**Hand-over: visit to a welding equipment rental firm**

They hire out welding kit to fabrication shops by the week and want a floor-standing, six-axis arc-welding robot arm that carries its own wire feeder, covered wire spool and torch. The drive cabinet and welding source stand apart and aren't our job. Plan for 400 a year. The arm with its welding set should cost us no more than €12,000 to build.

**Work**
- 6 kg at the tool flange, torch included, with its centre up to 100 mm ahead of the flange and 80 mm off its axis.
- Reach of 1,410 mm from the waist axis to the wrist centre.
- Waist turns 150° each way. Waist, shoulder and elbow run at 150°/s or more.
- Returns to a point within 0.1 mm.

**Fits**
- Tool flange to ISO 9409-1-40-4-M6.
- Spools to ISO 544 S300.
- Their floor plates have four M16 anchors on a 300 mm square. The foot gets 500 × 450 mm, cables aside.
- Their sources give 350 A at 60% duty.

**Life on hire**
- Every few weeks a unit comes off a van on a hoist and is levelled on another plate. Under 200 kg, full spool included.
- Grinding dust, spatter and the odd splash: IP54.
- People who have never seen it will jog it into the end of its travel. That may cost a small spare, never a link of the arm.
- Their fitter changes any motor in the customer's hall, without taking a link off.
- It may stand unplugged in store for three months, and must still know its position when it is switched on.

# The design

**What the arm has to hold**

1. **Load cases.** The payload weighs 6 × 9.81 = 59 N. Its centre is 80 mm from J6 and √(193² + 80²) = 209 mm from J5, as the flange lies 93 mm ahead of J5. At full stretch I estimate the links at 28 kg (upper arm), 17 (elbow with feeder), 6 (forearm) and 3 (wrist). That gives J2 about 350 N m and J3 about 100.

| Axis | Needs, N m | Motor × ratio × 0.8 | Reducer | Motor speed |
|---|---|---|---|---|
| J1 waist | acceleration | 450 | 490 | 3,430 rpm at 175°/s |
| J2 shoulder | 350 | 616 | 600 | 4,700 at 175°/s |
| J3 elbow | 100 | 262 | 245 | 4,220 at 185°/s |
| J4 roll | 14 | 38 | 39 | 5,500 at 330°/s |
| J5 bend | 14 | 26 | 16 | 6,000 at 360°/s |
| J6 twist | 5 | 13 | 7 | 5,000 at 600°/s |

The three larger motors may run at 5,000 rpm, the small ones at 6,000. Stretched out, the arm has some 42 kg m² about J1, so 450 N m brings it to speed in about 0.3 s.

**Where the length and the weight go**

2. **Reach.** It is 115 mm of shoulder offset, 545 of upper arm and 750 of forearm. Two equal links of about 648 would carry the 17 kg elbow 103 mm farther out and load J2 with 17 N m more. The price is that the forearm folds only to −70°, where a stop keeps it off the shoulder.
3. **No balancer.** J2 has 600 N m for 350, so a spring or parallel link would add joints to maintain for no need.
4. **Spool on the turret, feeder on the elbow.** A full spool weighs 15.6 kg. On the elbow it would add 15.6 × 9.81 × 0.545 = 83 N m to J2. The feeder stays near the torch, so it pushes the wire only a short way.
5. **Iron to the elbow, aluminium beyond.** The upper arm is a closed ductile-iron box, 96 × 58 mm with 6.5 mm walls, because its load hangs 160 mm to one side and twists it. J2's peak of 1,500 N m gives about 1,500,000 / 40,000 = 38 MPa. In aluminium the same box would bend 2.3 times as far, and iron suits the cost aim.

**A waist that lets cables through**

6. **Hollow J1.** A motor on the axis would force all cables round the outside. Mine stands 90 mm beside it and drives a hollow cycloidal reducer through 26 and 94 teeth. A tube of 44 mm bore passes nine leads. They twist 165° over at least 650 mm, or 254° a metre, in cable made for 360.
7. **Arc current outside.** The 70 mm² welding cable runs in a loop on the floor. At 24 mm across it doesn't fit beside a 35 mm bundle in the waist tube.

**Elbow and forearm**

8. **Reducers.** J1 to J3 use cycloidal units, whose own bearings carry the links. J4 to J6 use strain wave units for their low weight.
9. **J4.** A belt sets the motor above the hollow axis, so four wrist leads pass through a 19 mm tube. A crossed roller bearing carries the forearm: it bears 1,160 N m of tilt, against J3's peak of 610. Twelve M5 screws at 6 kN keep the joint shut to 72,000 × (105² + 72²) / (8 × 105) = 1,390 N m.
10. **Forearm.** The tube is 79 mm outside and 69 inside over most of its length. J3's peak gives 610,000 / 20,200 = 30 MPa.
11. **Wrist motors in the fork.** A J6 motor on its own axis would have to stand ahead of J5's reducer and add about 90 mm. The payload's centre would then be √(283² + 80²) = 294 mm from J5 and ask 17 N m of a 16 N m reducer. So both motors lie across the fork. One belt drives J5, the other a shaft and mitre gears to J6.
12. **Torch hose outside.** The 38 mm hose can't pass J4's 24 mm hollow shaft. A larger hollow wrist costs more, and a hose outside is changed quickly.

**Strangers at the controls**

13. **Stops that give first.** J1's steel finger meets polyurethane buffers at about 166°. At J1's peak it sees 7.5 kN × 24 mm / 1,280 mm³ = 141 MPa. J2's 20 mm pin takes 1,500 / 0.119 = 12.6 kN. It bends over at 1,333 × 345 / 26 = 18 kN with the load in the middle of its 12 mm on the lug, or at 23 kN with the load at the lug's edge. It is driven out from the far side and replaced. J3 has the same pin. With the controller as their only limit, J4 to J6 would run on after a lost zero, into the fork or until their leads tear. So J5's nose meets an 8 mm pin across the fork at about 135°. J5's peak puts 37 / 0.037 = 1.0 kN on it, and it bends at 85 × 345 / 16 = 1.8 kN, which presses the cheeks with only 1,800 / (2 × 8 × 5.5) = 20 MPa. Bent, it is sawn through in the fork and its ends are driven out. On J4 a lug on the bearing retainer meets the head of an M4 screw in the adapter's rim at about 170°. On J6 a lug on the nose cap meets that of an M3 screw in the tool flange at about 165°. A fixed stop leaves less than one turn, so J4 turns ±165° and J6 ±160°. In class 8.8 the screws shear at 8.8 × 480 = 4.2 kN and 5.0 × 480 = 2.4 kN, or 230 and 64 N m, above the peaks of 98 and 23. The lugs then see at most 190 of the 275 MPa that they bear, and the forearm's flange holds 72,000 × 0.12 × 0.0465 = 400 N m by friction. A sheared screw must be replaced before anyone jogs the arm again, as nothing else stops that axis.
14. **Torch.** A collision sensor breaks the stop circuit.
15. **Live wire.** A 3 mm laminate sheet and four bushes part the feeder from its earthed plate. The spool turns on acetal.
16. **Memory.** A lithium AA cell behind the connector panel feeds the encoders 0.6 mA. With about 2,400 mAh it lasts 4,000 hours, or five months.
17. **Moving.** Four M10 threads in the foot take levelling screws, but never eyebolts: hung by those, the folded robot has its centre of mass above the eyes and can roll over in the slings. Before release it needs lifting eyes on the turret, above that centre with the spool full or empty. The model doesn't have them. The folded pose, its centre of mass in both cases and a way for the slings past arm, spool and cables have to be worked out first.

**Making 400 a year**

- Base (grey iron), turret and upper arm (ductile iron), elbow housing, dome and forearm (A356): sand cast with 1 to 1.5° of draft on most drawn faces, then milled. Die-casting tools would be spread over too few.
- Wrist body, side covers, motor lid, torch holder: milled 6061.
- Waist tube, bearing retainer, roll adapter, bearing seat, nose cap, pulleys, keepers: turned 6061. Milling leaves a stop lug on the retainer and on the nose cap.
- Centre gear and pinion: hobbed 16MnCr5. Bevel shaft, spacer, tool flange: turned C45. Stop pins: turned S355. Stop dog: milled S235.
- Caps, door, panel, floor plate, motor plates, clamp plates, brake washer: flat laser-cut S235. Four brackets are also bent.
- Clamp jaws: four alike from one mould, in glass-filled nylon with 2.5 mm walls.
- Drum halves: vacuum-formed ABS with 3° of draft.
- Roll tube and spindle: turned acetal. Insulating sheet: milled laminate. Brake spring: coiled stainless wire. Gaskets: die cut. Battery board: etched and soldered.
- Bought: motors with brakes and encoders, reducers, belts, mitre gears, bearings, seals, connectors, feeder, sensor, torch.

**Cables and hoses**

- Trunks for J3 to J6 run in a 28.5 mm conduit with a free loop at shoulder and elbow. Two split clamps hold it beside the welding cable.
- Gas hose and feeder cable hang free between two clips.
- The sensor's lead is a spring cord, clipped on both sides of J4.

**Assembly and service**

1. J1 reducer, waist tube and centre gear into the base; then turret, J1 motor and stops.
2. J2 reducer and motor, then the upper arm.
3. Elbow on the bench with J3 and J4 drives; bolt it to the arm.
4. J4 bearing, retainer, adapter with its stop screw, forearm, J5's stop pin.
5. Wrist, J5 reducer, bevel shaft, J6 reducer, cap, flange and its stop screw; then wrist motors and belts.
6. Harness, covers, spool, feeder, torch; set the zeros.

J1 and J2 motors unscrew from outside, J3's behind the dome, and the wrist motors under the side covers, once they are unplugged under the lid. J4's comes out through a door in the elbow while J3's motor holds the forearm. Prop the arm or the torch before taking any motor but J1's, because the brake goes with it. A prop can slip and let the arm fall on the fitter, so for J2's motor hang the upper arm's elbow end from a hoist, with 350 / 0.545 = 640 N on the sling at full stretch, and for J3's the forearm. Before release both slings must be tried with the motor out.

**Check against the brief**

- 6 kg at the stated centre: met by static torque on every axis; J5 is closest: the payload asks 12.3 N m and the wrist's own 3 kg, about halfway to the flange, 3 × 9.81 × 0.047 = 1.4, together 13.7 of 16 N m.
- Reach: met, 115 + 545 + 750 = 1,410 mm.
- Waist travel: met, ±165° where ±150° is asked.
- Main axes at 150°/s: met by gearing, 175 to 185°/s; under full load to be tested.
- Repeat within 0.1 mm: to be tested.
- Flange, spool and anchors: met. The flange has four M6 threads on a 40 mm circle. The spindle is 50 mm for a bore of at least 50.5, and the drum at least 309 mm inside for a spool of up to 305. The foot has 18 mm holes for M16 on a 300 mm square.
- Foot: met, about 444 × 355 mm with its sockets, within 500 × 450.
- 350 A at 60%: to be tested. The panel's socket is rated 400 A and the torch 350 A, but the torch's duty at that current isn't settled. Its maker must confirm 60%, or a larger torch be chosen.
- Mass: met on estimate, 172 kg of the 200 allowed. Hoisting: missed, as the foot is ruled out and the turret's eyes are still to be worked out (17).
- IP54: to be tested.
- End of travel costs only a spare: to be tested at full speed on all six axes, whose finger, pins and screws are meant to give first (13).
- Motor change on site: no link comes off, but J2's and J3's motors need a hoist and must wait until its slings are tried.
- Three months in store: met with a fresh cell, five by calculation; a used one must be changed first.
- €12,000: not costed; parts and assembly hours have to be priced before release. Iron castings, shared motors, flat laser-cut plates, one jaw mould and the outside hose serve it.

Other weak spots: the floor loop and torch hose can snag, the welding cable runs beside the encoder trunk up the arm, and near the end of J5's travel the controller must keep the torch off the forearm. All of these stay open. The loop needs a cover or a marked area on the floor, and the hose a run that is tried in every pose. The encoders must be tried beside 350 A, and the trunk screened or clamped apart if they err. J5's limit in the controller has to be worked out for each angle of J6.

design.py (build123d, millimetres) builds the pieces and their assembly, and ends with product, the parts list, where each made piece names the folder of its shop programs. Its other words: bodies: what moves as one, the first standing still; joins: how the copies of a body hold; joints: a tree, each at 0 in the pose drawn; couples: gears, screws, belts and cables; springs: their two ends; cables: drawn only; order: each copy with the way it comes from, and how far; show: about six seconds of the product at work; stands: false if it is held, hung or bolted down; mounted: what a wall, door or bench holds; yearly: how many are made in a year; spec: the ratings, loads, sizes and flows of such a product; drives: what moves each axis; tools: tool points with their payload; unit: two parts of one bought reducer or screw; tolerances: datums, sizes and fits that matter, by piece. Part 1 of 6:

FILE: design.py
"""Six-axis arc-welding robot: 6 kg payload, 1,410 mm reach, with wire feeder, spool drum and torch.

The arm faces -x. Every link's pieces are drawn in that link's frame; bought units and turned pieces lie along their own z.
"""
import functools
import math
from bisect import bisect
from itertools import accumulate
from typing import NamedTuple

from build123d import *


X, Y, Z, ORIGIN = Vector(1, 0, 0), Vector(0, 1, 0), Vector(0, 0, 1), Vector(0, 0, 0)
DRAFT = 1.5  # degrees, on every cast face along the pull
CAST_EDGE = 1.5  # the round on cast edges that a hand meets
LEAD = 0.5  # lead-in chamfer of pilots and seats
SLIP = 0.04  # play of a pilot, taken off the spigot
# thread: pitch, clearance hole, counterbore, cap head, button head, button height, hexagon key
METRIC = {3: (0.5, 3.4, 6.2, 5.5, 5.7, 1.65, 2.5), 4: (0.7, 4.5, 7.6, 7, 7.6, 2.2, 3), 5: (0.8, 5.5, 9.5, 8.5, 9.5, 2.75, 4),
          6: (1, 6.6, 11, 10, 10.5, 3.3, 5), 8: (1.25, 9, 14.5, 13, 14, 4.4, 6), 10: (1.5, 11, 17.5, 16, 17.5, 5.5, 8)}
LOCK_NUTS = {5: (8, 4.7, 6.2), 6: (10, 5.2, 7)}  # ISO 7040: across flats, hexagon, over the collar


def on(at, way):
    """The plane through a point that looks along way."""
    return Plane(at, X if abs(Vector(way).X) < 0.9 else Y, way)


def polar(radius, angle):
    return radius * math.cos(math.radians(angle)), radius * math.sin(math.radians(angle))


def ring(plane, pcd, angles, first=0):
    """Points on a bolt circle, at the given angles or so many evenly spaced."""
    angles = [first + 360 * k / angles for k in range(angles)] if isinstance(angles, int) else angles
    return [plane.from_local_coords(polar(pcd / 2, a)) for a in angles]


class Bore(NamedTuple):
    """A machined round seat along an axis, from its mouth to its floor."""
    axis: Vector
    d: float
    mouth: float
    floor: float
    lead: float = 0
    centre: Vector = ORIGIN

    way = property(lambda s: s.axis * math.copysign(1, s.mouth - s.floor))
    at = property(lambda s: Vector(s.centre) + s.axis * s.mouth)
    depth = property(lambda s: abs(s.mouth - s.floor))


class Bolts(NamedTuple):
    """A set of screws. The spots lie on the joint face, way points to the heads, and grip is what the heads clamp."""
    size: int
    length: float
    grip: float
    way: Vector
    spots: list
    kind: str = "ISO4762"

    pitch = property(lambda s: METRIC[s.size][0])
    core = property(lambda s: round(s.size - s.pitch + 0.01, 1))
    thread = property(lambda s: round(s.length - s.grip + 1.5 * s.pitch + 0.1, 1))
    drilled = property(lambda s: round(s.thread + 1.6 * s.pitch, 1))
    heads = property(lambda s: [Vector(p) + s.way * s.grip for p in s.spots])

    def moved(self, place):
        there = lambda p: (place * Pos(p)).position
        return self._replace(way=there(self.way) - place.position, spots=[there(p) for p in self.spots])


class Notch(NamedTuple):
    """A mastering notch. Its cutter enters at start, clear of the face that looks along way, and runs to end at this depth."""
    start: Vector
    end: Vector
    way: Vector
    depth: float


class Plug(NamedTuple):
    """A motor's plug for power or encoder: round on a thread of size d, or flat, d wide and so long, with two captive screws."""
    role: str
    d: float
    length: float = 0

    name = property(lambda s: f"{s.role} plug " + ("flat" if s.length else f"M{s.d}"))
    screws = property(lambda s: [Vector(k * (s.length / 2 - 2.5), k * (s.d / 2 - 2.5), FLAT_SOCKET) for k in (1, -1)])


class Servo(NamedTuple):
    """A servo motor with brake and encoder: its face at z = 0, its shaft along +z, its sockets toward +y."""
    side: float
    pilot: float
    boss: float
    pcd: float
    screw: int
    flange: float
    stator: float
    brake: float
    length: float
    cap: float
    shaft: float
    collar: float
    reach: float
    key: float
    plugs: tuple
    sockets: tuple
    seal: float = 0
    through: bool = True  # screwed from behind through its own flange, or else from the front into its tapped face


class Cycloid(NamedTuple):
    """A cycloidal reducer: the seat of its case at z = 0, its output toward +z."""
    body: float
    rim: float
    back: float
    flange: float
    front: float
    out: float
    nose: float
    centre: float
    case_bolts: Bolts
    out_bolts: Bolts
    dowel: Vector

    carrier = property(lambda s: s.body - 24.1)


class Wave(NamedTuple):
    """A strain wave reducer: the back of its flange at z = 0, its output toward +z."""
    body: float
    rim: float
    flange: float
    front: float
    out: float
    hub: float
    nose: float
    spigot: float
    back: float
    shaft: float
    tail: float
    hollow: float
    case_bolts: Bolts
    out_bolts: Bolts
    pin: tuple  # the output's dowel: diameter, length, place
    race: float  # outside of the input shaft's two ball bearings
    races: tuple  # where they begin
    collar: float = 0  # one without a crossed roller bearing of its own clamps that of the joint with this

    start = property(lambda s: 2 - 0.75 * s.back * (s.hollow > 0))


class Clip(NamedTuple):
    """A rubber-lined P-clip, DIN 3016: its tab lies on z = 0 round the screw, and what it grips runs along y."""
    d: float
    screw: int
    width: float

    eye = property(lambda s: Vector(s.d / 2 + s.screw + 3, 0, s.d / 2 + 2))

    def bolt(self, length):
        return Bolts(self.screw, length, CLIP_TAB, Z, [ORIGIN])


def circle_bolts(size, length, grip, z, way, pcd, angles, first=0, kind="ISO4762"):
    return Bolts(size, length, grip, way, ring(Plane.XY.offset(z), pcd, angles, first), kind)


# ---------------------------------------------------------------- axes and pose
SHOULDER_Z, SHOULDER_X, ARM_L, ROLL_Z, FORE_L, FLANGE_L = 420, -115, 545, 20, 750, 93
WAIST, LEAN, DIP, ROLL, BEND, TWIST = -30, 13, 15, 90, 90, -18  # J1, upper arm from upright, forearm from level, J4, J5, J6
BASE = Rot(0, 0, -WAIST)
SHOULDER = Vector(SHOULDER_X, 0, SHOULDER_Z)
ARM = Pos(SHOULDER) * Rot(0, -LEAN, 0)
ELBOW = ARM * Pos(0, 0, ARM_L) * Rot(0, LEAN - DIP, 0)
FOREARM = ELBOW * Pos(0, 0, ROLL_Z) * Rot(ROLL, 0, 0)
WRIST = FOREARM * Pos(-FORE_L, 0, 0) * Rot(0, -BEND, 0)
FLANGE = WRIST * Plane(-X * FLANGE_L, Z, -X).location * Rot(0, 0, TWIST)

# The motors run at 3,000 rpm rated, and at most 5,000, the small ones 6,000. Faces, pilots and lengths are stock sizes; the small ones have cut shafts.
BIG = Servo(110, 95, 4, 130, 8, 14, 92, 126, 152, 96, 19, 5, 32, 6, (Plug("Power", 23), Plug("Encoder", 17)), ((-17, -76), (17, -109)), 100)
MID = Servo(80, 70, 3, 90, 6, 9, 80, 110, 135, 60, 19, 5, 32, 6, (Plug("Power", 17), Plug("Encoder", 12)), ((0, -64), (0, -90)), 73)
SMALL = Servo(40, 30, 2.5, 46, 3, 7, 58, 85, 108, 34, 8, 3, 8.9, 3, (Plug("Power", 15, 22), Plug("Encoder", 11, 16)), ((0, -48), (0, -72)))
SHORT = SMALL._replace(flange=6, stator=45, brake=72, length=95, sockets=((0, -36), (0, -58)), through=False)
FLAT_SOCKET, FLAT_PLUG = 3, 8  # heights
FLUTE, FLUTE_AT = 3, 31  # along the flanks of the large motors
NOSE_H, DOWEL, DOWEL_L, DOWEL_HOLE = 7, 6, 16, 9  # a carrier's spigot; its clocking pin
DOWEL_SLOT = 7  # the spigot centres a carrier, so its pin lies in a radial slot of this length and bears on the flanks only
J1 = Cycloid(176, 222, 18, 22, 44, 50, 84, 66, circle_bolts(10, 60, 44, 0, -Z, 204, (45, 75, 105, 135, -45, -75, -105, -135)),
             circle_bolts(10, 35, 18, 50, Z, 124, 9, 20), Vector(62, 0, 50))
J2 = Cycloid(152, 183, 14, 18, 50, 56, 70, 32, circle_bolts(8, 35, 18, 0, Z, 168, 12, 15),
             circle_bolts(10, 35, 18, 56, Z, 104, 9, 20), Vector(52, 0, 56))
J3 = Cycloid(113, 133, 18, 20, 38, 44, 50, 32, circle_bolts(5, 30, 20, 0, Z, 123, 16, 11.25),
             circle_bolts(8, 25, 14, 44, Z, 76, 9, 20), Vector(38, 0, 44))
J4 = Wave(74, 93, 7, 13, 20, 62, 40, 72, 16, 30, 32, 24, circle_bolts(4, 16, 7, 0, Z, 85, 12, 15), circle_bolts(5, 30, 20, 20, Z, 52, 8),
          (5, 12, Vector(*polar(26, 22.5), 20)), 37, (-15, 3.8), 76)
J5 = Wave(54, 68, 3, 22, 25, 42, 12, 0, 0, 8, 5.9, 0, circle_bolts(3, 8, 3, 3, -Z, 61, 6), circle_bolts(4, 10, 3, 25, Z, 24.5, 6),
          (4, 10, Vector(*polar(17, 30), 25)), 16, (0.5, 15.8))
J6 = Wave(48, 65, 16, 35, 38, 36, 9, 30, 3, 8, 30, 0, circle_bolts(3, 40, 32, 0, Z, 57, 6, 30), circle_bolts(3, 12, 6, 38, Z, 18, 6),
          (3, 10, Vector(*polar(10.5, 30), 38)), 16, (-18, -3))
J1_RATIO, J2_RATIO, J3_RATIO, J4_RATIO, J5_RATIO, J6_RATIO = 32.54, 161, 137, 50, 100, 50
WAVE_NOSE_H, RACE_W, OUTPUT_SEAL = 2.5, 4, 8
NOTCH = 3  # at zero a key of this width lies in the two notches of a joint
GASKET, SQUEEZED = 1, 0.8
SPONGE, SPONGE_SQUEEZED = 2, 1.3  # closed-cell EPDM, 50 kPa at this squeeze, under covers too long and thin to press solid rubber
CLIP_TAB, PINCH = 1, 0.4  # a clip's lining, a boot or a sleeve is so much narrower than what it grips
LEAD_CLIP, PAIR_CLIP, HARNESS_CLIP = Clip(4, 4, 9), Clip(13, 5, 12), Clip(38, 6, 15)


def motor_bolts(m, length, grip, kind="ISO4762"):
    return circle_bolts(m.screw, length, grip, 0, -Z if m.through else Z, m.pcd, 4, 45, kind)


def port(way, *at):
    """Grease ports with their M6 plugs."""
    return Bolts(6, 6, 0, way, [Vector(p) for p in at], "ISO4026")


# ---------------------------------------------------------------- base
FOOT, FOOT_H, FOOT_R, ANCHOR, ANCHOR_D, JACK = 340, 20, 164, 300, 18, 250  # the jacking threads clear the anchors' washers
BASE_H, STOCK = 248, 3
BASE_SKIN = [(159, 12), (147, 100, 300), (142, 170, 300), (139.5, BASE_H + STOCK)]
BOX_X, BOX_W, BOX_H, BASE_WALL = 240, 190, 132, 9
DECK = (150, 168)
J1_AT = on((0, 0, DECK[1] + J1.out), -Z).location
DECK_SEAT, DECK_UNDER = Bore(Z, 182, DECK[1] + 4, DECK[1]), Bore(Z, 150, DECK[0] - 4, DECK[0])
DECK_PILOT = Bore(Z, J1.nose, DECK[1], DECK[0] - 1, LEAD)
BASE_BOLTS, BASE_DOWEL = J1.out_bolts.moved(J1_AT), (J1_AT * Pos(J1.dowel)).position
BASE_EARTH = circle_bolts(5, 8, 1, DECK[0], -Z, 124, (40,))
ANCHORS = [Vector(i * ANCHOR / 2, j * ANCHOR / 2, FOOT_H) for i in (1, -1) for j in (1, -1)]
ANCHOR_SEATS = [Bore(Z, 36, FOOT_H + 3, FOOT_H, centre=(p.X, p.Y, 0)) for p in ANCHORS]
JACKS = Bolts(10, FOOT_H, 0, -Z, [Vector(i * JACK / 2, j * ANCHOR / 2, 0) for i in (1, -1) for j in (1, -1)])
# The jacking threads level the robot and must never lift it; two dowels locate it on its plate
FOOT_DOWEL, FOOT_DOWELS = 10, [Vector(i * ANCHOR / 2, i * 124, 0) for i in (1, -1)]
WEEP_D, WEEP_AT, WEEP_L = 8, Vector(143, 0, DECK[1] + 3), 26  # drains the trough round the reducer
DRAIN = circle_bolts(8, 8, 0, J1.out, Z, 124, (-80,))  # grease outlet in the J1 carrier
DRAIN_AT, DRAIN_D, DRAIN_L = DRAIN.moved(J1_AT).spots[0], 12, 28
ZERO_PIN, ZERO_AT, ZERO_DEPTH = 4, Vector(*polar(135, 40)), 10  # at J1's zero a pin drops through the turret into the base's rim
RIB_Y, RIB_W, RIB_TOP = 178, 26, 247  # J1 stop rib
BUFFER_D, BUFFER_H, BUFFER_Y, BUFFER_Z, BUFFER_STUD = 30, 15, 160, 230, (8, 7)
BUFFER_STUDS = [Bolts(*BUFFER_STUD, 0, Vector(s * math.cos(math.radians(DRAFT)), 0, math.sin(math.radians(DRAFT))),
                      [Vector(s * (RIB_W / 2 + (RIB_TOP - BUFFER_Z) * math.tan(math.radians(DRAFT))), BUFFER_Y, BUFFER_Z)]) for s in (1, -1)]
# A floor plate, sunk in the foot, shuts the base and carries the harness's loop, which a clip on a rib holds at its start
FLOOR_R, FLOOR_X, FLOOR_Y, FLOOR_Z, FLOOR_T = 151, 233, 88, 5, 2
LEDGE_W, LEDGE_H, FLOOR_SEAL = 22, 14, 13  # the sponge lies from so far in to the ledge's edge
FLOOR_NOOK = (math.sqrt((FLOOR_R + 12) ** 2 - (FLOOR_Y + 12) ** 2), FLOOR_Y + 12)
FLOOR = [(0, 0, FLOOR_R), (FLOOR_NOOK[0], -FLOOR_NOOK[1], -12), *((FLOOR_X - 28, s * (FLOOR_Y - 28), 28) for s in (-1, 1)), (*FLOOR_NOOK, -12)]
FLOOR_BOLTS = Bolts(4, 10, FLOOR_T, -Z, [*ring(Plane.XY.offset(FLOOR_Z), 2 * FLOOR_R - 14, range(40, 321, 35)),
                                         *(Vector(FLOOR_X - x, s * (FLOOR_Y - y), FLOOR_Z) for x, y in ((50, 7), (7, 50)) for s in (1, -1))], "ISO7380")
LOOP_R, LOOP_Z = 88, 27
HARNESS_CLIP_AT, HARNESS_CLIP_BOLT = Plane((0, LOOP_R + HARNESS_CLIP.eye.X, LOOP_Z + HARNESS_CLIP.eye.Z), -Y, -Z).location, HARNESS_CLIP.bolt(12)
HARNESS_SEAT = Bore(Z, 25, HARNESS_CLIP_AT.position.Z - STOCK, HARNESS_CLIP_AT.position.Z, 0, Y * HARNESS_CLIP_AT.position.Y)
PANEL_W, PANEL_H, PANEL_T, PANEL_Z, WINDOW = 176, 114, 4, 68, (144, 86, 12)
PANEL_AT = on((BOX_X + SQUEEZED, 0, PANEL_Z), X).location
PANEL_BOLTS = Bolts(5, 12, PANEL_T + SQUEEZED, Z, [Vector(x, y, -SQUEEZED) for x in (-79, 0, 79) for y in (-50, 50)])
POWER_AT, POWER_CUT = (-20, 20), (73, 35)  # size 10B heavy connector, fixed on 83 x 32
POWER_BOLTS = Bolts(4, 8, 4, Z, [Vector(POWER_AT[0] + x, POWER_AT[1] + y, PANEL_T) for x in (-41.5, 41.5) for y in (-16, 16)])
SIGNAL_AT, SOCKET_D, GAS_AT, GREASE_AT, GAS_D, EARTH_AT = (52, 22), 25, (56, -28), (30, -28), 12, (24, -8)
WELD_AT, WELD_TAB = (124, 0), 24  # the arc's socket stands beside the box, on a tab of the panel
EARTH_BOLT = Bolts(5, 12, PANEL_T, Z, [Vector(*EARTH_AT, 0)])
GAS_TAIL, CLAMP_TAIL = 10, 22  # how far the hose fittings and the sockets' cable clamps reach in
BOARD_W, BOARD_H, BOARD_T, BOARD_AT, BOARD_LIFT = 76, 36, 1.6, (-30, -22), 8
BOARD_LEAD, CELL_AT, CELL_PEGS = (0, 12), (-26, -7.5), ((2.75, 6), (49.23, -6))  # plug; AA cell holder and its pegs
BOARD_HOLES = [(x, y) for x in (-34, 34) for y in (-14, 14)]

# ---------------------------------------------------------------- J1 gears and guide tube
MODULE, PINION_Z, WHEEL_Z, BACKLASH = 1.5, 26, 94, 0.08
J1_MOTOR_X, TURRET_TOP = MODULE * (PINION_Z + WHEEL_Z) / 2, 280
J1_MOTOR_AT = on((J1_MOTOR_X, 0, TURRET_TOP), -Z).location
WHEEL_FACE, WHEEL_W, WHEEL_BORE, WHEEL_RECESS, SLEEVE_BORE = 243, 12, 62, 5, 53
BEARING_6712, BEARING_6812 = (60, 75, 7, 66), (60, 78, 10, 67)  # bore, outside, width, inner ring; above the centre gear and under its sleeve
WHEEL_SHOULDER, SLEEVE_BEARING = (64, WHEEL_W + 1), 176
WHEEL_TOP, WAIST_SEAL = WHEEL_SHOULDER[1] + BEARING_6712[2], (50, 62, 5)
WHEEL_FLOAT = 0.5  # the reducer locates the gear endwise, so its upper bearing floats in the turret
WHEEL_BOLTS = circle_bolts(5, 12, 6.5, 0, Z, 76, 6)
PINION_L, PINION_HUB, PINION_HUB_L, PINION_SUNK, PINION_RECESS = 33, 32, 15, 5.5, 26
PINION_BOLT, INPUT_BOLT = Bolts(6, 16, 2.5, Z, [Z * BIG.reach], "ISO7380"), Bolts(6, 35, 20, Z, [Z * BIG.reach])
GUIDE_D, GUIDE_BORE, GUIDE_FLANGE, GUIDE_T, GUIDE_TOP = 50, 44, 82, 4, 271
GUIDE_Z = DECK[1] - NOSE_H
GUIDE_BOLTS = circle_bolts(4, 10, GUIDE_T + SQUEEZED, 0, -Z, 74, 3)
MOUTH_D, MOUTH_TOP = 54, TURRET_TOP + 4  # the turret's cable mouth and the top of its sealing insert
# x, y and diameter of the cables in the mouth
WAIST_LEADS = {"J1 power": (10.5, -5.5, 9), "J1 encoder": (3.5, -12.5, 6), "J2 power": (-12, -2, 9), "J2 encoder": (-7, -10, 6), "arm power": (-4.5, 9.5, 12),
               "arm encoders": (7, 10, 8), "gas": (3.5, 1, 7), "feeder": (-2, -4, 6), "earth": (-14, 6, 4)}

# ---------------------------------------------------------------- turret
DISC_R, DISC, LOBE_R, HUB_R = 144, (251, 279), 77, 122
RING_R, RING_LIP, RING_FACE, CUP_R, RING_STEP = 101, -22, 55, 86, 5
CHEEK = [(SHOULDER_X, SHOULDER_Z, RING_R), (-128, 270, 14), (-48, 270, 14)]
CUP = [(SHOULDER_X, SHOULDER_Z, CUP_R), (-116, 302, 14), (-66, 302, 14)]
SWEEP = [(RING_LIP, 540), (RING_LIP, 350, 130), (-60, 290), (-60, 250), (-100, 250), (-100, 540)]  # the lip sweeps out to the disc
J1_SEAT = DECK[1] + J1.out
GEAR_ROOF, HUB_TOP = WHEEL_FACE + WHEEL_W + 2, WHEEL_FACE + WHEEL_TOP
TURRET_UNDER = [Bore(Z, J1.body, J1_SEAT, J1_SEAT + J1.back + 1.5, 1), Bore(Z, 160, J1_SEAT, GEAR_ROOF), Bore(Z, BEARING_6712[1], GEAR_ROOF, HUB_TOP + WHEEL_FLOAT, LEAD),
                Bore(Z, 70, HUB_TOP + WHEEL_FLOAT, HUB_TOP + 1), Bore(Z, WAIST_SEAL[1], HUB_TOP + 1, HUB_TOP + 1 + WAIST_SEAL[2], LEAD), Bore(Z, MOUTH_D, GEAR_ROOF, 286)]
TURRET_BOLTS = J1.case_bolts.moved(J1_AT)
TURRET_HEADS = [Bore(Z, 20, 290, p.Z, 0, (p.X, p.Y, 0)) for p in TURRET_BOLTS.heads]
TURRET_MOTOR = [Bore(Z, BIG.pilot, TURRET_TOP, TURRET_TOP - BIG.boss - 1, LEAD, (J1_MOTOR_X, 0, 0)), Bore(Z, 48, TURRET_TOP, 239, 0, (J1_MOTOR_X, 0, 0))]
J1_MOTOR_BOLTS = motor_bolts(BIG, 25, BIG.flange).moved(J1_MOTOR_AT)
PAD_X, RING_FOOT = 28, 305  # where the pad of the J1 motor and the face of the ring begin
J2_SEAT = 28
J2_AT, J2_MOTOR_AT = on(SHOULDER + Y * J2_SEAT, Y).location, on(SHOULDER, Y).location
TURRET_J2 = [Bore(Y, J2.rim + 2, RING_FACE, J2_SEAT, LEAD, SHOULDER), Bore(Y, J2.body, J2_SEAT, J2_SEAT - J2.back - 2, 1, SHOULDER)]
TURRET_CUP = [Bore(Y, 156, -5, 0, 0, SHOULDER), Bore(Y, BIG.pilot, 0, J2_SEAT - J2.back, LEAD, SHOULDER)]
J2_CASE_BOLTS, J2_MOTOR_BOLTS = J2.case_bolts.moved(J2_AT), motor_bolts(BIG, 25, BIG.flange).moved(J2_MOTOR_AT)
TURRET_PORTS = [port(Z, *((0, y, DISC[1] - 3) for y in (66, -66))), port(-Y, SHOULDER + Z * 68), port(Z, SHOULDER + Vector(0, 40, RING_R - 1.5))]
RING_EAR = [(SHOULDER_X + x, SHOULDER_Z + z, r) for (x, z), r in ((polar(96, 28), 8), (polar(106, 28), 5))]
# The J1 dog's finger bears the drive's peak; struck at full speed it bends, before dowels or castings give, and is replaced
DOG_FINGER, DOG_HEAD, DOG_NECK, DOG_T, DOG_DOWEL = (8, 214), (41, 278), 254, 30, (12, 30)  # half width and end of each
DOG = [(s * x, z, r) for s in (1, -1) for x, z, r in ((*DOG_FINGER, 3), (DOG_FINGER[0], DOG_NECK, 11), (DOG_HEAD[0], DOG_NECK, 3), (*DOG_HEAD, 3))[::s]]
DOG_Z, DOG_POSITION = (DOG_NECK + DOG_HEAD[1]) / 2, 0.02
DOG_BOLTS, DOG_DOWELS = Bolts(8, 30, 18, -Y, [Vector(x, -DISC_R, DOG_Z) for x in (-11, 11)]), [Vector(x, -DISC_R, DOG_Z) for x in (-29, 29)]
# J2's stop lugs: corners, the radial face in degrees from +x toward +z, and the side that the lug lies on; they end short of the arm, so that its pin can bend
SHOULDER_LUGS, LUG_END = [(((100, 4), (126, 4), (128, 12), (134, 52), (104, 40)), 233, 1), (((98, 4), (126, 4), (126, 18), (88, 42)), 7, -1)], 37
TURRET_NOTCH = Notch(*(SHOULDER + Vector(-r, RING_FACE, 0) for r in (RING_R + 4, J2.rim / 2 - 2)), Y, 2)
# Two split clamps squeeze the harness conduit, the welding cable and the earth strap; each stands on two screws
CONDUIT_D, WELD_HOSE_D, STRAP_D = 28.5, 24, 5
EYES = {"strap": (-42, STRAP_D), "conduit": (-21, CONDUIT_D), "weld": (19, WELD_HOSE_D)}
JAW_X, JAW_W, JAW_H, JAW_WALL, JAW_FILLET, JAW_PLATE = (-49, 36), 30, 19, 2.5, 1.4, 3
JAW_BOLTS = Bolts(6, 50, 2 * JAW_H + JAW_PLATE, Z, [Y * -8, Y * 8])
CLAMP_AT, CLAMP_FLAT = Vector(20, 137, 275), (180, 70, 8)  # the seat of the turret's harness bracket
MAST_X, MAST_Y, MAST_H, MAST_T = (76, 100), 104, 126, 6
MAST_FOOT = [(-42, 109, 5), (58, 109, 5), (67, 118, 5), (MAST_X[1], 118), (MAST_X[1], 142, 8), (44, 183, 8), (-42, 160, 5)]
MAST_BOLTS = Bolts(6, 16, MAST_T, Z, [Vector(x, 119, CLAMP_AT.Z) for x in (-30, 52)], "ISO7380")
CLAMP_PLACE = Pos(10, 156, CLAMP_AT.Z + MAST_T) * Rot(0, 0, 15)
MAST_CLIP_AT, MAST_CLIP_BOLT = Plane((sum(MAST_X) / 2, MAST_Y, CLAMP_AT.Z + MAST_H - 12), Z, -Y).location, PAIR_CLIP.bolt(8)
MAST_TAPS = [JAW_BOLTS.moved(CLAMP_PLACE), MAST_CLIP_BOLT.moved(MAST_CLIP_AT)]
CONDUIT_END, CAP_WALL = 10, 5  # the conduit runs so far through the turret's clamp, into a cap that bears on it
CONDUIT_CAP_AT = CLAMP_PLACE * on((EYES["conduit"][0], -JAW_W / 2 - CONDUIT_END, JAW_H), Y).location
TRUNKS = {"arm power": (-4.5, -1, 12), "arm encoders": (6.5, -2, 8), "elbow earth": (3, 6.5, STRAP_D)}  # x, y and diameter in that cap
TURRET_EARTH = Bolts(5, 8, 1, Z, [Vector(-56, 112, CLAMP_AT.Z)])
SPOOL_AT, SPOOL_BACK, BRACKET_T, BRACKET_X, BRACKET_TOE = Vector(103, 0, 437), -118, 8, (32, 147), -58
BRACKET_R = 10
BRACKET_BOLTS = Bolts(8, 20, BRACKET_T, Z, [Vector(x, -80, TURRET_TOP) for x in (48, 96)])

# ---------------------------------------------------------------- upper arm: z from J2 to J3
ARM_AXES = Plane(ORIGIN, Z, -X)
ARM_ROWS = [(10, 104, 170, -74, 74, 4.5, 0), (60, 106, 176, -72, 72, 4.5, 0), (110, 118, 183, -61, 61, 5, 0), (170, 128, 187, -52, 52, 5, 0),
            (250, 131, 189, -48, 48, 5, 0), (350, 124, 188, -50, 50, 5, 0), (440, 119, 184, -54, 54, 5, 0), (500, 118, 179, -58, 58, 5, 0), (540, 118, 174, -60, 60, 5, 0)]
ARM_WALL, ARM_OUT, ARM_MOUTHS = 6.5, 183, (RING_FACE + 2, 102)
J2_FACE, J3_SEAT = J2_SEAT + J2.out, 72
J3_FACE, ELBOW_Z = J3_SEAT + J3.out, Z * ARM_L
ARM_REST = 197  # the hubs are cast this long, so that the casting lies flat for its first cuts
LOW_HUB = [(95, 50), (94, 98, 60), (82, 150, 60), (79.5, ARM_REST + 1)]
TOP_HUB = [(70, 95), (71, 140, 80), (65, ARM_REST + 1)]
LOW_FLOOR, TOP_FLOOR, LOW_MOUTH, TOP_MOUTH = J2_FACE + J2.out_bolts.grip, J3_FACE + J3.out_bolts.grip, 132, 102
ARM_INNER = [Bore(Y, J2.body + 4, ARM_MOUTHS[0], J2_FACE, LEAD), Bore(Y, J2.nose, J2_FACE, J2_FACE + NOSE_H + 0.5, 1),
             Bore(Y, J3.body + 4, ARM_MOUTHS[1], J3_FACE, LEAD, ELBOW_Z), Bore(Y, J3.nose, J3_FACE, J3_FACE + NOSE_H + 0.5, 1, ELBOW_Z)]
ARM_OUTER = [Bore(Y, LOW_MOUTH - 6, LOW_FLOOR + 6, LOW_FLOOR), Bore(Y, TOP_MOUTH - 6, TOP_FLOOR + 6, TOP_FLOOR, 0, ELBOW_Z)]
LOW_AT, TOP_AT = on(Y * J2_SEAT, Y).location, on(ELBOW_Z + Y * J3_SEAT, Y).location
ARM_BOLTS = [J2.out_bolts.moved(LOW_AT), J3.out_bolts.moved(TOP_AT)]
ARM_DOWELS = [(LOW_AT * Pos(J2.dowel)).position, (TOP_AT * Pos(J3.dowel)).position]
ARM_PORTS = [port(Y, Y * LOW_FLOOR), port(Y, ELBOW_Z + Y * TOP_FLOOR)]
CAP_T, CAP_D = 2, (158, 130)
CAP_BOLTS = [circle_bolts(4, 10, CAP_T + SQUEEZED, -SQUEEZED, Z, d - 12, 6, kind="ISO7380") for d in CAP_D]
CAP_SEATS = [Bore(Y, d + 12, ARM_REST + 2, ARM_OUT, 0, centre) for d, centre in zip(CAP_D, (ORIGIN, ELBOW_Z))]
CAP_AT = [on(centre + Y * (ARM_OUT + SQUEEZED), Y).location for centre in (ORIGIN, ELBOW_Z)]
STOP_D, STOP_L, STOP_TIGHT, STOP_Z, STOP_SUNK, STOP_SLEEVE = 20, 76, 0.03, (119, ARM_L - 93), (44, 34), (26, 30)
GUSSETS = [(0, STOP_Z[0], 18), (-40, 74, 4), (40, 74, 4)], [(0, STOP_Z[1], 18), (30, ARM_L - 52, 4), (-30, ARM_L - 52, 4)]
HUB_BLENDS = 10, 8
STOP_SEATS = [Bore(Y, STOP_D, y, y + depth, LEAD, Z * z) for y, z, depth in zip(ARM_MOUTHS, STOP_Z, STOP_SUNK)]
ARM_NOTCHES = [Notch(*(Vector(-r, ARM_MOUTHS[0], 0) for r in (LOW_HUB[0][0] + 4, J2.body / 2 + 7)), -Y, 2),
               Notch(*(ELBOW_Z + Vector(r, ARM_MOUTHS[1], 0) for r in (TOP_HUB[0][0] + 4, J3.body / 2 + 7)), -Y, 2)]
TOOLING_D, BUNG_Y = 8.5, 177  # the stops' holes run on through the far wall, to screw the casting down, and are plugged there
HOLDER_X, HOLDER_Y, HOLDER_Z, HOLDER_PAD = 17, 194, 348, (-14, 40)  # the harness clamp and its pad, high enough to leave J2 a wide loop
HOLDER_AT = on((HOLDER_X, HOLDER_Y, HOLDER_Z), Y).location
ARM_EARTH = Bolts(5, 8, 1, Y, [Vector(-27, HOLDER_Y, 410)])

# ---------------------------------------------------------------- elbow: J3 along y, J4 toward -x
ELBOW_AXES = Plane(ORIGIN, Y, X)
SEAM, DOME_AT, DOME_R, OPENING = -60, Vector(8, 0, 12), 86, 144
ELBOW_ROWS = [(SEAM - STOCK, -73, 97, -77, 93, (2, 2), 8), (-50, -77, 102, -97, 98, (2, 2.3), 8), (-30, -80, 106, -112, 102, (2, 2.7), 8),
              (0, -82, 108, -118, 104, (2, 2.9), 8), (30, -80, 105, -112, 102, (2, 2.7), 8), (47, -76, 99, -99, 96, (2, 2.4), 8), (58, -68, 89, -82, 85, (2, 2.1), 8)]
ELBOW_ROOM = [(-46, -69, 94, -82, 89, (2, 2.4), 8), (-28, -73, 99, -95, 95, (2, 3.2), 8), (0, -75, 101, -97, 97, (2, 3.7), 8), (35, -72, 97, -95, 93, (2, 3.3), 8)]
ROLL_AXIS, NOSE_X, J4_SEAT, ROOM_FRONT, DRUM_R = Z * ROLL_Z, -141, -106, -91, 76
NOSE = [(147, 59.5, 59.5), (114, 59.5, 67), (80, 59, 77)]  # distance ahead of J3, half width, half height
BROW, BROW_Z = [(108, 56, 64.5), (62, 56, 72.5)], 8  # the same for the step on top of the nose, and its rise
# The forearm hangs on a crossed roller bearing, which bears 1,160 Nm of tilt; J2's or J3's peak with 6 kg asks 490
BEARING_7013, ROLL_SEAL = (70, 100, 13, 84), (80, 95, 8)
ROLL_NIP = 0.2  # retainer and adapter stand so far off their seats, so that their screws clamp the rings; flange sealant fills the retainer's gap
J4_FACE = J4_SEAT - J4.out
RETAINER_D, RETAINER_BORE, RETAINER_NOSE = 119, 90, J4_FACE - BEARING_7013[2] - NOSE_X
RETAINER_AT, RETAINER_BOLTS = on(ROLL_AXIS + X * NOSE_X, -X).location, circle_bolts(4, 16, 4, 0, Z, 109, 12, 15)
J3_AT, J3_MOTOR_Y = on(Y * J3_SEAT, Y).location, 38
J3_MOTOR_AT = on(Y * J3_MOTOR_Y, Y).location * Rot(0, 0, -90)
J4_AT = on(ROLL_AXIS + X * J4_SEAT, -X).location
ELBOW_J3, J3_FLOOR = [Bore(Y, J3.body, J3_SEAT, J3_SEAT - J3.back - 0.5, 1)], 48.5  # the floor under the reducer stays as cast
ELBOW_CUP = [Bore(Y, OPENING, SEAM, -44, LEAD, DOME_AT), Bore(Y, MID.pilot, J3_MOTOR_Y, J3_SEAT - J3.back, LEAD)]
J3_MOTOR_SEAT = (85, 85, 11)
ELBOW_NOSE = [Bore(X, BEARING_7013[1], NOSE_X, J4_FACE, LEAD, ROLL_AXIS), Bore(X, J4.rim + 1, NOSE_X, J4_SEAT, 0, ROLL_AXIS), Bore(X, J4.spigot, J4_SEAT, -88, LEAD, ROLL_AXIS)]
NOSE_NOTCH = (66, 58.5)
ELBOW_NOTCHES = [Notch(*(Vector(r, J3_SEAT, 0) for r in (DRUM_R + 4, J3.rim / 2 + 2)), Y, 2), Notch(*(Vector(NOSE_X, 0, ROLL_Z + r) for r in NOSE_NOTCH), -X, 5)]
J3_CASE_BOLTS, J3_MOTOR_BOLTS, J4_CASE_BOLTS = J3.case_bolts.moved(J3_AT), motor_bolts(MID, 20, MID.flange).moved(J3_MOTOR_AT), J4.case_bolts.moved(J4_AT)
ELBOW_TOOLING = [J3_CASE_BOLTS.spots[k] for k in (0, 10, 13)]  # these holes run through the wall, to screw the casting down
ELBOW_PORT = port(-Y, (0, J3_MOTOR_Y, -47))
# J3's stop lugs: the radial face, in degrees from +x toward +z, and the side that the lug lies on; the first acts before the forearm reaches the turret
ELBOW_LUGS, ELBOW_LUG = ((190, -1), (90, 1)), ((70, 4), (97, 4), (94, 22), (62, 34))
POST_X, POST_Y, POST_Z, POST_D, POST_L = (-24, 50), (-14, 28), 108, 16, 20
# The feeder is live with the arc: a laminate sheet and four bushes part it from its earthed plate
FEEDER_Z, PLATE_T, SHEET_T, SHEET_RIM, FEEDER_FOOT = POST_Z + POST_L, 4, 3, 10, 8
FEEDER_SOLE, SOLE_Z = (184, 84, 6, -15, 5), FEEDER_Z + PLATE_T + SHEET_T
BUSH_D, BUSH_FLANGE, BUSH_T, WASHER_M6 = 9, 14, 3, (6.4, 12, 0, 1.6)
POST_BOLTS = Bolts(5, 35, POST_L + PLATE_T, Z, [Vector(x, y, POST_Z) for x in POST_X for y in POST_Y], "ISO10642")
FEEDER_BOLTS = Bolts(6, 30, FEEDER_FOOT + BUSH_T + WASHER_M6[3], Z, [Vector(x, y, SOLE_Z) for x in (-78, 66) for y in (-28, 38)])
INLET_AT, INLET_D, INLET_PITCH, INLET_L, FITTING_L = Vector(102, 0, -30), 32, 1.5, 28, 26  # harness inlet
INLET_SEAT = Bore(X, 50, INLET_AT.X + 6, INLET_AT.X, 0, Z * INLET_AT.Z)
DOME = [(DOME_R, 0), (DOME_R - 2, 22, 36), (46, 47, 60), (0, 49)]  # radius, height
DOME_STOCK = 2
DOME_IN = [(DOME_R - 5, -DOME_STOCK), (DOME_R - 6.5, 19.5, 31), (44, 42.5, 55), (0, 44.5)]
DOME_PLACE = on(DOME_AT + Y * (SEAM - SQUEEZED), -Y).location
DOME_BOLTS = circle_bolts(4, 20, 12 + SQUEEZED, -SQUEEZED, Z, 158, (30, 102, 156, 212, 310))

# ---------------------------------------------------------------- belts and pulleys, 3GT, 6 wide
BELT_PITCH, BELT_W, BELT_T, PITCH_LINE = 3, 6, 1.2, 0.38
GROOVE_H, GROOVE_ROOT, GROOVE_FLANK, GROOVE_OFFSET, GROOVE_TIP = 1.14, 0.85, 1.52, 0.61, 0.25  # the 3GT groove: depth, radii, and the flanks' centres off its middle
MOTOR_T, J4_T, J5_T = 20, 40, 44  # J5 and J6 run 1:1, on pulleys wide enough for an encoder to stand between the strands
PULLEY_W, PULLEY_BOSS, PULLEY_LIP, PULLEY_SUNK, PULLEY_RECESS = 8.2, 0.5, 1.5, 2, 12.2
KEEPER, WIDE_KEEPER = (15.5, 0.8), (45, 1.2)  # diameter, thickness; the J4 motor's passes through its belt, which the roll pulley's hub guides on that side
KEEPER_BOLT = Bolts(3, 6, 1.3, Z, [Z * (SMALL.reach - SMALL.collar)], "ISO7380")  # in the pulley's frame
J4_CENTRES, J5_CENTRES, J6_CENTRES = 44, 141, 193.5  # belts of 180, 414 and 519
J4_MOTOR_X, ANGLE_Y, ANGLE_T = -70, 33, 3
J4_MOTOR_AT = on((J4_MOTOR_X, 0, ROLL_Z + J4_CENTRES), -X).location * Rot(0, 0, 90)
ANGLE_Z, ANGLE_END, ANGLE_WINDOW = (17, 84), -43, 22  # the window passes the belt over the end of the roll pulley
ANGLE_CORNER = [(17.5, 84), (24.5, 77), (40, 77), (40, 84)]  # trimmed to clear the housing
ANGLE_BOLTS, ANGLE_SLOT = Bolts(5, 12, ANGLE_T, -Y, [Vector(-50, ANGLE_Y, z) for z in (25, 38)]), (-1, 3)  # the bracket drops 3 to slacken the belt
ELBOW_EARTH = Bolts(5, 8, 1, -Y, [Vector(60, ANGLE_Y, 36)])
ELBOW_PADS = [[(p.X, p.Z, 8) for p in spots] for spots in (ANGLE_BOLTS.spots, [ELBOW_EARTH.spots[0] - Z * z for z in (0, 4)])]
ROLL_BOLTS, SMALL_BOLTS = motor_bolts(SMALL, 10, SMALL.flange), motor_bolts(SHORT, 8, 3, "ISO10642")
# The J4 motor is unscrewed and drawn straight back through a door in the housing, while the J3 motor stays and holds the forearm
DOOR, DOOR_T, DOOR_TILT, DOOR_OUT, DOOR_UP = (72, 76, 7), 4, 30, 110, 9
DOORWAY, DOORWAY_X = (50, 46, 6.5, 0, ROLL_Z + J4_CENTRES - 1), (52, 108)
DOOR_PAD = [(DOOR_OUT - down, DOOR_UP + side * (DOOR[0] / 2 + 0.4 * down), STOCK) for side, down in ((-1, 30), (-1, 0), (1, 0), (1, 30))]
DOOR_FACE = Plane(Rot(0, 90 - DOOR_TILT, 0) * Pos(-DOOR_UP, 0, DOOR_OUT))
DOOR_AT = DOOR_FACE.offset(SQUEEZED).location
DOOR_BOLTS = Bolts(4, 12, DOOR_T + SQUEEZED, Z, [Vector(x, y, -SQUEEZED) for x in (-28, 28) for y in (-31, 31)])
J4_PULLEY_L, J4_HUB, J4_HUB_L = 15.5, 42, 8
J4_SET_SCREWS = Bolts(4, 6, 0, X, [Vector(J4_HUB / 2 - 0.5, 0, J4_HUB_L / 2)], "ISO4026")

# ---------------------------------------------------------------- forearm: x along J4, y along J5, the lid toward +z
COLLAR_D, ADAPTER_L, ADAPTER_BOSS, ADAPTER_BOSS_L, ADAPTER_SPIGOT = 105, 35, ROLL_SEAL[0], 24, 72
FORE_X, FORE_FLANGE = J4_FACE - ADAPTER_L, 10
ADAPTER_AT = on(X * J4_FACE, -X).location
FORE_BOLTS = Bolts(5, 20, FORE_FLANGE, -X, ring(on(X * FORE_X, -X), 93, 12, 15))  # at 6 kN each the face stays shut to 1,390 Nm, three times what J3's peak asks; painted over
FORE_DOWEL, FORE_DOWEL_D = Vector(FORE_X, 45, 0), 4
FORE_PILOT = Bore(X, ADAPTER_SPIGOT, FORE_X, FORE_X - 6, LEAD)
ROLL_TUBE, ROLL_TUBE_BORE, ROLL_TUBE_END = 23, 19, -68
TUBE_D, TUBE_BORE, FORE_NECK = 79, 64, 81
TUBE_ROWS = [(x, -w, w, -TUBE_D / 2, TUBE_D / 2, n, 0) for x, w, n in ((-516, 44, 4), (-494, 43, 3.2), (-474, 40.5, 2.3), (-450, TUBE_D / 2, 2), (-300, TUBE_D / 2, 2), (FORE_X - 5, TUBE_D / 2, 2))]
FORK_W, FORK_R, FORK_BACK, FORK_FLOOR, FORK_GAP = 92, 40, -492, 41, 69
FORK = [(-FORE_L, 0, FORK_R), (FORK_BACK - 26, -14, 26), (FORK_BACK - 26, 14, 26)]
BELT_ROOM = [(-FORE_L, 0, 35.5), (-FORE_L + 25, -34, -6), (FORK_BACK - 26, -18, 10), (FORK_BACK - 26, 18, 10), (-FORE_L + 25, 34, -6)]
THROAT, SCOOP = -666, -648  # the back of the fork's window, at its middle and at its edges
MOTOR_ROOM = (-643, -505, 68, 64)  # from, to, width, height
LID_X, LID_L, LID_W, LID_H, HATCH_L, HATCH_W = -584, 104, 82, 5, 80, 54
LID_BOLTS = Bolts(3, 10, LID_H - 0.5 + SQUEEZED, Z, [Vector(x, y, -SQUEEZED) for x in (-39, 39) for y in (-28, 28)], "ISO10642")
LID_Z, BOSS_TOP, LID_FACED = FORK_R + 0.5, FORK_R + 3, LID_L + 10
LID_AT = Pos(LID_X, 0, LID_Z + SQUEEZED)
BOSSES = Bolts(5, 6, 0, Z, [Vector(x, y, BOSS_TOP) for x in (-652, -511) for y in (-36, 36)])  # for hose clips
COVER_H, COVER_DEPTH, COVER_EDGE, COVER_SEAL = 11, 9, 5, 3  # a cover sits on the metal; its sponge seal lies in a rebate of this width
COVER_BOLTS = Bolts(4, 12, 5.5, Z, [Vector(x, y, 0) for x in (-714, -664, -605, -553) for y in (-33, 33)])
COVER_AT = [on(Y * s * FORK_W / 2, Y * s).location for s in (1, -1)]
FORK_CLIP_AT, LEAD_CLIP_BOLT = Plane((-526, 0, -FORK_R), -Y, -Z).location, LEAD_CLIP.bolt(8)  # holds the collision sensor's lead
BEND_AXIS = X * -FORE_L
BEND_STOP_D, BEND_STOP_L, BEND_STOP = 8, 80, BEND_AXIS + X * 52  # J5's stop: a pin across the fork, which the wrist's nose meets at 135 degrees either way
J5_AT = on(BEND_AXIS + Y * (FORK_FLOOR + J5.flange), -Y).location
J5_MOTOR_AT = on(BEND_AXIS + X * J5_CENTRES + Y * FORK_FLOOR, Y).location * Rot(0, 0, 180)
J6_MOTOR_AT = on(BEND_AXIS + X * J6_CENTRES - Y * FORK_FLOOR, -Y).location
MOTOR_PLATE, MOTOR_WINDOW, SLOT = (66, 54, 3), (45, 50, 4.5), 2
PLATE_BOLTS = Bolts(4, 8, MOTOR_PLATE[2], Z, [Vector(x, y, 0) for x in (-27, 27) for y in (-12, 12)])
ENCODER_WAYS = [Bore(Y, SHORT.cap + 3, side * FORK_FLOOR, side * (MOTOR_ROOM[2] / 2 - 1), 0, BEND_AXIS + X * x) for side, x in ((1, J6_CENTRES), (-1, J5_CENTRES))]
FORK_NOTCH = Notch(*(BEND_AXIS + Vector(0, y, FORK_R) for y in (FORK_GAP / 2 - 3, FORK_FLOOR)), Z, 2)
SEAT_AT = on(BEND_AXIS - Y * FORK_FLOOR, Y).location
SEAT_PILOT, SEAT_FLANGE, SEAT_T = 38, 67, 3  # bevel bearing seat
SEAT_BOLTS = circle_bolts(4, 8, SEAT_T, 0, -Z, 58, 4)
CHEEK_BORES = [Bore(Y, J5.body, FORK_FLOOR, FORK_GAP / 2 - 2, LEAD, BEND_AXIS), Bore(Y, SEAT_PILOT, -FORK_FLOOR, 2 - FORK_GAP / 2, LEAD, BEND_AXIS)]

# ---------------------------------------------------------------- wrist: y along J5, the flange toward -x
WRIST_W, WRIST_R, BAND_R, BAND_Y, WRIST_NOSE = 66, 32.5, 35, 17, -40
BEARING_6805, BEARING_688 = (25, 37, 7, 28.8), (8, 16, 5, 10.6)  # bore, outside, width, inner ring
J5_OUT = FORK_FLOOR + J5.flange - J5.out
BEND_SEAL = (J5.body, 62, 4)
WRIST_J5 = [Bore(Y, BEND_SEAL[1], WRIST_W / 2, WRIST_W / 2 - BEND_SEAL[2], LEAD), Bore(Y, J5.body + 1, WRIST_W / 2, J5_OUT), Bore(Y, J5.nose, J5_OUT, 10, 0.3)]
WRIST_IN = [Bore(Y, BEARING_6805[1], -WRIST_W / 2, BEARING_6805[2] + 0.5 - WRIST_W / 2, LEAD), Bore(Y, 33.5, -WRIST_W / 2, 12)]  # the support bearing floats
WRIST_J6 = [Bore(X, J6.spigot, WRIST_NOSE, WRIST_NOSE + J6.back + 0.5, LEAD), Bore(X, 23, WRIST_NOSE, -10)]
WRIST_BOLTS = J5.out_bolts.moved(Pos(-BEND_AXIS) * J5_AT)
WRIST_DOWEL = (Pos(-BEND_AXIS) * J5_AT * Pos(J5.pin[2])).position
WRIST_PORT = port(-Z, (-4, -8, 0.5 - WRIST_R))
WRIST_NOTCH = Notch(*(Vector(0, WRIST_W / 2, r) for r in (BAND_R + 3, BAND_R - 0.5)), Y, 6)
J6_AT = on(X * WRIST_NOSE, -X).location
MITRE_Z, MITRE_M, MITRE_BACK, MITRE_HUB, MITRE_FRONT = 20, 1, 20, 16, 7  # stock mitre gears
MITRE_SCREW = Bolts(3, 4, 0, Y, [Vector(0, MITRE_HUB / 2, -16)], "ISO4026")  # holds it endwise; a key drives it
MITRE_KEY = -19  # where the key begins
INNER_688, OUTER_688 = -21.5, -39  # their faces toward the wrist's centre
SHAFT_FLOAT = 0.2  # the mitre gear's thrust seats the inner bearing, and the outer one floats
NOSE_CAP_L, NOSE_SEAL = 28, (32, 42, 4)
TOOL_D, TOOL_RECESS, TOOL_PCD, TOOL_HEAD = 50, 25, 40, 8.5  # ISO 9409-1-40-4-M6
TOOL_L = FLANGE_L + WRIST_NOSE - J6.out
TOOL_BOLTS = circle_bolts(6, 16, 8, 0, Z, TOOL_PCD, 4, 45)
TOOL_NOTCH, CAP_NOTCH = Notch(Y * (TOOL_D / 2 + 3), Y * (TOOL_D / 2 - 0.5), Z, TOOL_HEAD + 0.3), Notch(*(Vector(J6.rim / 2 + r, 0, NOSE_CAP_L) for r in (3, -0.5)), Z, 5)

# ---------------------------------------------------------------- welding set
SENSOR_D, SENSOR_L, TORCH_X, TORCH_D, HOLDER_T = 62, 50, 88, 36, 14
SENSOR_LEAD, SENSOR_GLAND = 14, 10  # height and length of the gland that grips the sensor's lead
TORCH_BOLTS = circle_bolts(5, 16, 8, SENSOR_L, Z, 40, 4)
CLAMP_BOLT = Bolts(6, 25, 14.5, Y, [Vector(TORCH_X + 31, -1.5, SENSOR_L + HOLDER_T / 2)])
CLAMP_W, CLAMP_END, SLIT = 26, TORCH_X + 39, 3
# A dowel clocks the holder, a key the torch, and a flat under a set screw its neck
HOLDER_PIN, HOLDER_DOWEL, TORCH_KEY, NECK_FLAT = Vector(*polar(24.5, 20), SENSOR_L), (4, 12), (6, TORCH_D / 2 + 1), 8.5
TORCH_REAR, TORCH_FRONT, NECK_BEND, NECK_R = -10, 125, 35, 80
NECK_SCREW = Bolts(5, 8, 0, X, [Vector(NECK_FLAT + 8, 0, TORCH_FRONT - 7)], "ISO4026")
WIRE_Y, WIRE_Z = 25, 199  # the feeder's wire line
FEEDER_PLATE = (-135, 88, -47, 70, 20)  # x from, to; y from, to; flange
# Clips on the plate hold the sensor's lead, and the gas hose with the control cable
PLATE_CLIP_AT = Plane((-127, 57, FEEDER_Z + PLATE_T), -Y, Z).location
FLANGE_CLIP_AT = on((81, FEEDER_PLATE[2] + PLATE_T, 117.5), Y).location * Rot(0, 0, -10)
FLANGE_CLIP_BOLT = Bolts(5, 12, PLATE_T, -Z, [ORIGIN], "ISO7380")
DRUM_R_OUT, DRUM_HALF, DRUM_GAP, DRUM_WALL, DRUM_EDGE, DRUM_DRAFT = 161, 69, 2, 3, 12, 3
SWELL = 0.06  # room for the formed sheet, which comes a little thick
DRUM = [(0, 0, DRUM_R_OUT), (DRUM_R_OUT + 10, 0, 18)]
DRUM_AT = on(SPOOL_AT + Y * (SPOOL_BACK - SWELL), -Y).location
SPINDLE_THREAD = (1.5, 20)  # pitch, length
SPOOL_D, SPOOL_W, SPOOL_BORE, SPINDLE_D = 300, 103, 50.5, 50  # ISO 544 S300, which may be 305 across, 100 wide and bored 53
SPINDLE_FLANGE, SPINDLE_T, SPINDLE_END, SPINDLE_FLAT, FLAT_L = 80, 7, 20, 8.5, 26
BRAKE_D, BRAKE_T, FELT_T, FELT_SQUEEZED = 70, 2, 3, 2.9

SPRING_WIRE, SPRING_D, SPRING_COILS, SPRING_FREE, SPRING_L, NUT_POCKET, NUT_H = 2, 30, 1.5, 23, 12, 11, 17  # 47 N on the felt, some 13 N on the wire
SPINDLE_BOLTS = circle_bolts(8, 30, DRUM_WALL + SWELL + BRACKET_T, DRUM_WALL, -Z, 32, 3, 90)
SPINDLE_L = 2 * DRUM_HALF + DRUM_GAP - 2 * DRUM_WALL
DRUM_SCREW = Bolts(6, 16, DRUM_WALL + SWELL, Z, [Z * (SPINDLE_L + DRUM_WALL)])
LATCH_ANGLE, LATCH_RIBS, RIVET_Z, OUTLET_D = 129, (-8.5, -4.2, 4.2, 8.5), 45, 12


# ================================================================ sketches and features
def belted(wheels, inset=0.0):
    """The face inside a band that runs anticlockwise round circles (x, y, radius); a negative radius is a hollow corner."""
    wheels = [(Vector(x, y), r - inset) for x, y, r in wheels]
    pairs = list(zip(wheels, wheels[1:] + wheels[:1]))
    heads = [math.atan2((b - a).Y, (b - a).X) + math.asin(max(-1, min(1, (r - s) / (b - a).length))) for (a, r), (b, s) in pairs]
    touch = lambda c, r, head: c + Vector(math.sin(head), -math.cos(head)) * r
    edges = []
    for k, ((a, r), (b, s)) in enumerate(pairs):
        if r:
            sweep = (heads[k] - heads[k - 1]) % math.tau if r > 0 else -((heads[k - 1] - heads[k]) % math.tau)
            edges.append(Edge.make_three_point_arc(*(touch(a, r, heads[k - 1] + sweep * t) for t in (0, 0.5, 1))))
        if (touch(a, r, heads[k]) - touch(b, s, heads[k])).length > 1e-5:
            edges.append(Edge.make_line(touch(a, r, heads[k]), touch(b, s, heads[k])))
    return Face(Wire(edges))


def outline(corners):
    """The face inside corners (x, y) or (x, y, radius)."""
    points = [Vector(c[0], c[1]) for c in corners]
    if sum(a.cross(b).Z for a, b in zip(points, points[1:] + points[:1])) < 0:
        return outline(corners[::-1])
    wheels = []
    for k, (p, c) in enumerate(zip(points, corners)):
        u, v = (points[k - 1] - p).normalized(), (points[(k + 1) % len(points)] - p).normalized()
        if len(c) > 2 and c[2]:
            p = p + (u + v).normalized() * (c[2] / math.sin(math.acos(u.dot(v)) / 2))
        wheels.append((p.X, p.Y, math.copysign(c[2], v.cross(u).Z) if len(c) > 2 else 0))
    return belted(wheels)


def oblong(w, h, r, x=0, y=0):
    return [(x + i * (w / 2 - r), y + j * (h / 2 - r), r) for i, j in ((1, 1), (-1, 1), (-1, -1), (1, -1))]


def stop_lug(corners, angle, side, x=0, y=0):
    """The circles of a lug whose face lies on a spoke from (x, y); its corners are given along the spoke and behind the face."""
    spoke = Pos(x, y) * Rot(0, 0, angle)
    return [(*tuple((spoke * Pos(r, side * t)).position)[:2], 4) for r, t in corners[::side]]


def prism(face, plane, a, b, mode=Mode.ADD):
    """Extrudes a face from a to b above a plane."""
    extrude(plane.offset(a) * face, b - a, dir=plane.z_dir, mode=mode)


def drafted(wheels, plane, a, b, angle=DRAFT, mode=Mode.ADD):
    """The same, narrowing from a to b."""
    loft([plane.offset(a) * belted(wheels), plane.offset(b) * belted(wheels, abs(b - a) * math.tan(math.radians(angle)))], ruled=True, mode=mode)


def parted(wheels, plane, a, b, mode=Mode.ADD):
    """The same from a below the parting to b above it, widest on the parting."""
    loft([plane.offset(h) * belted(wheels, abs(h) * math.tan(math.radians(DRAFT))) for h in (a, 0, b)], ruled=True, mode=mode)


def turned(profile, plane=Plane.XY, mode=Mode.ADD):
    """Revolves corners (radius, height) about a plane's z."""
    revolve(Plane(plane.origin, plane.x_dir, -plane.y_dir) * outline(profile), Axis(plane.origin, plane.z_dir), mode=mode)


def solid_of(skin):
    """Closes a skin of (radius, height) corners to the axis."""
    return [(0, skin[0][1]), *skin, (0, skin[-1][1])]


def printed(skin):
    """The same for a core whose last corner ends a print: that end is a flat cone, so that it draws."""
    (_, a), (r, b) = skin[0][:2], skin[-1]
    return [(0, a), *skin, (0, b + math.copysign(r / 20, b - a))]


def round_part(profile):
    with BuildPart() as part:
        turned(profile)
    return part.part


def rod(d, a, b, plane=Plane.XY, bore=0, mode=Mode.ADD):
    turned([(bore / 2, a), (d / 2, a), (d / 2, b), (bore / 2, b)], plane, mode)


def roofed(axis, a, b, pull, reach=170):
    """Gives draft to a casting's end faces: it is kept between a and b along the axis, less so away from the parting."""
    s = reach * math.tan(math.radians(DRAFT))
    prism(outline([(a, 0), (a + s, -reach), (b - s, -reach), (b, 0), (b - s, reach), (a + s, reach)]), Plane(ORIGIN, axis, axis.cross(pull)), -900, 900, Mode.INTERSECT)
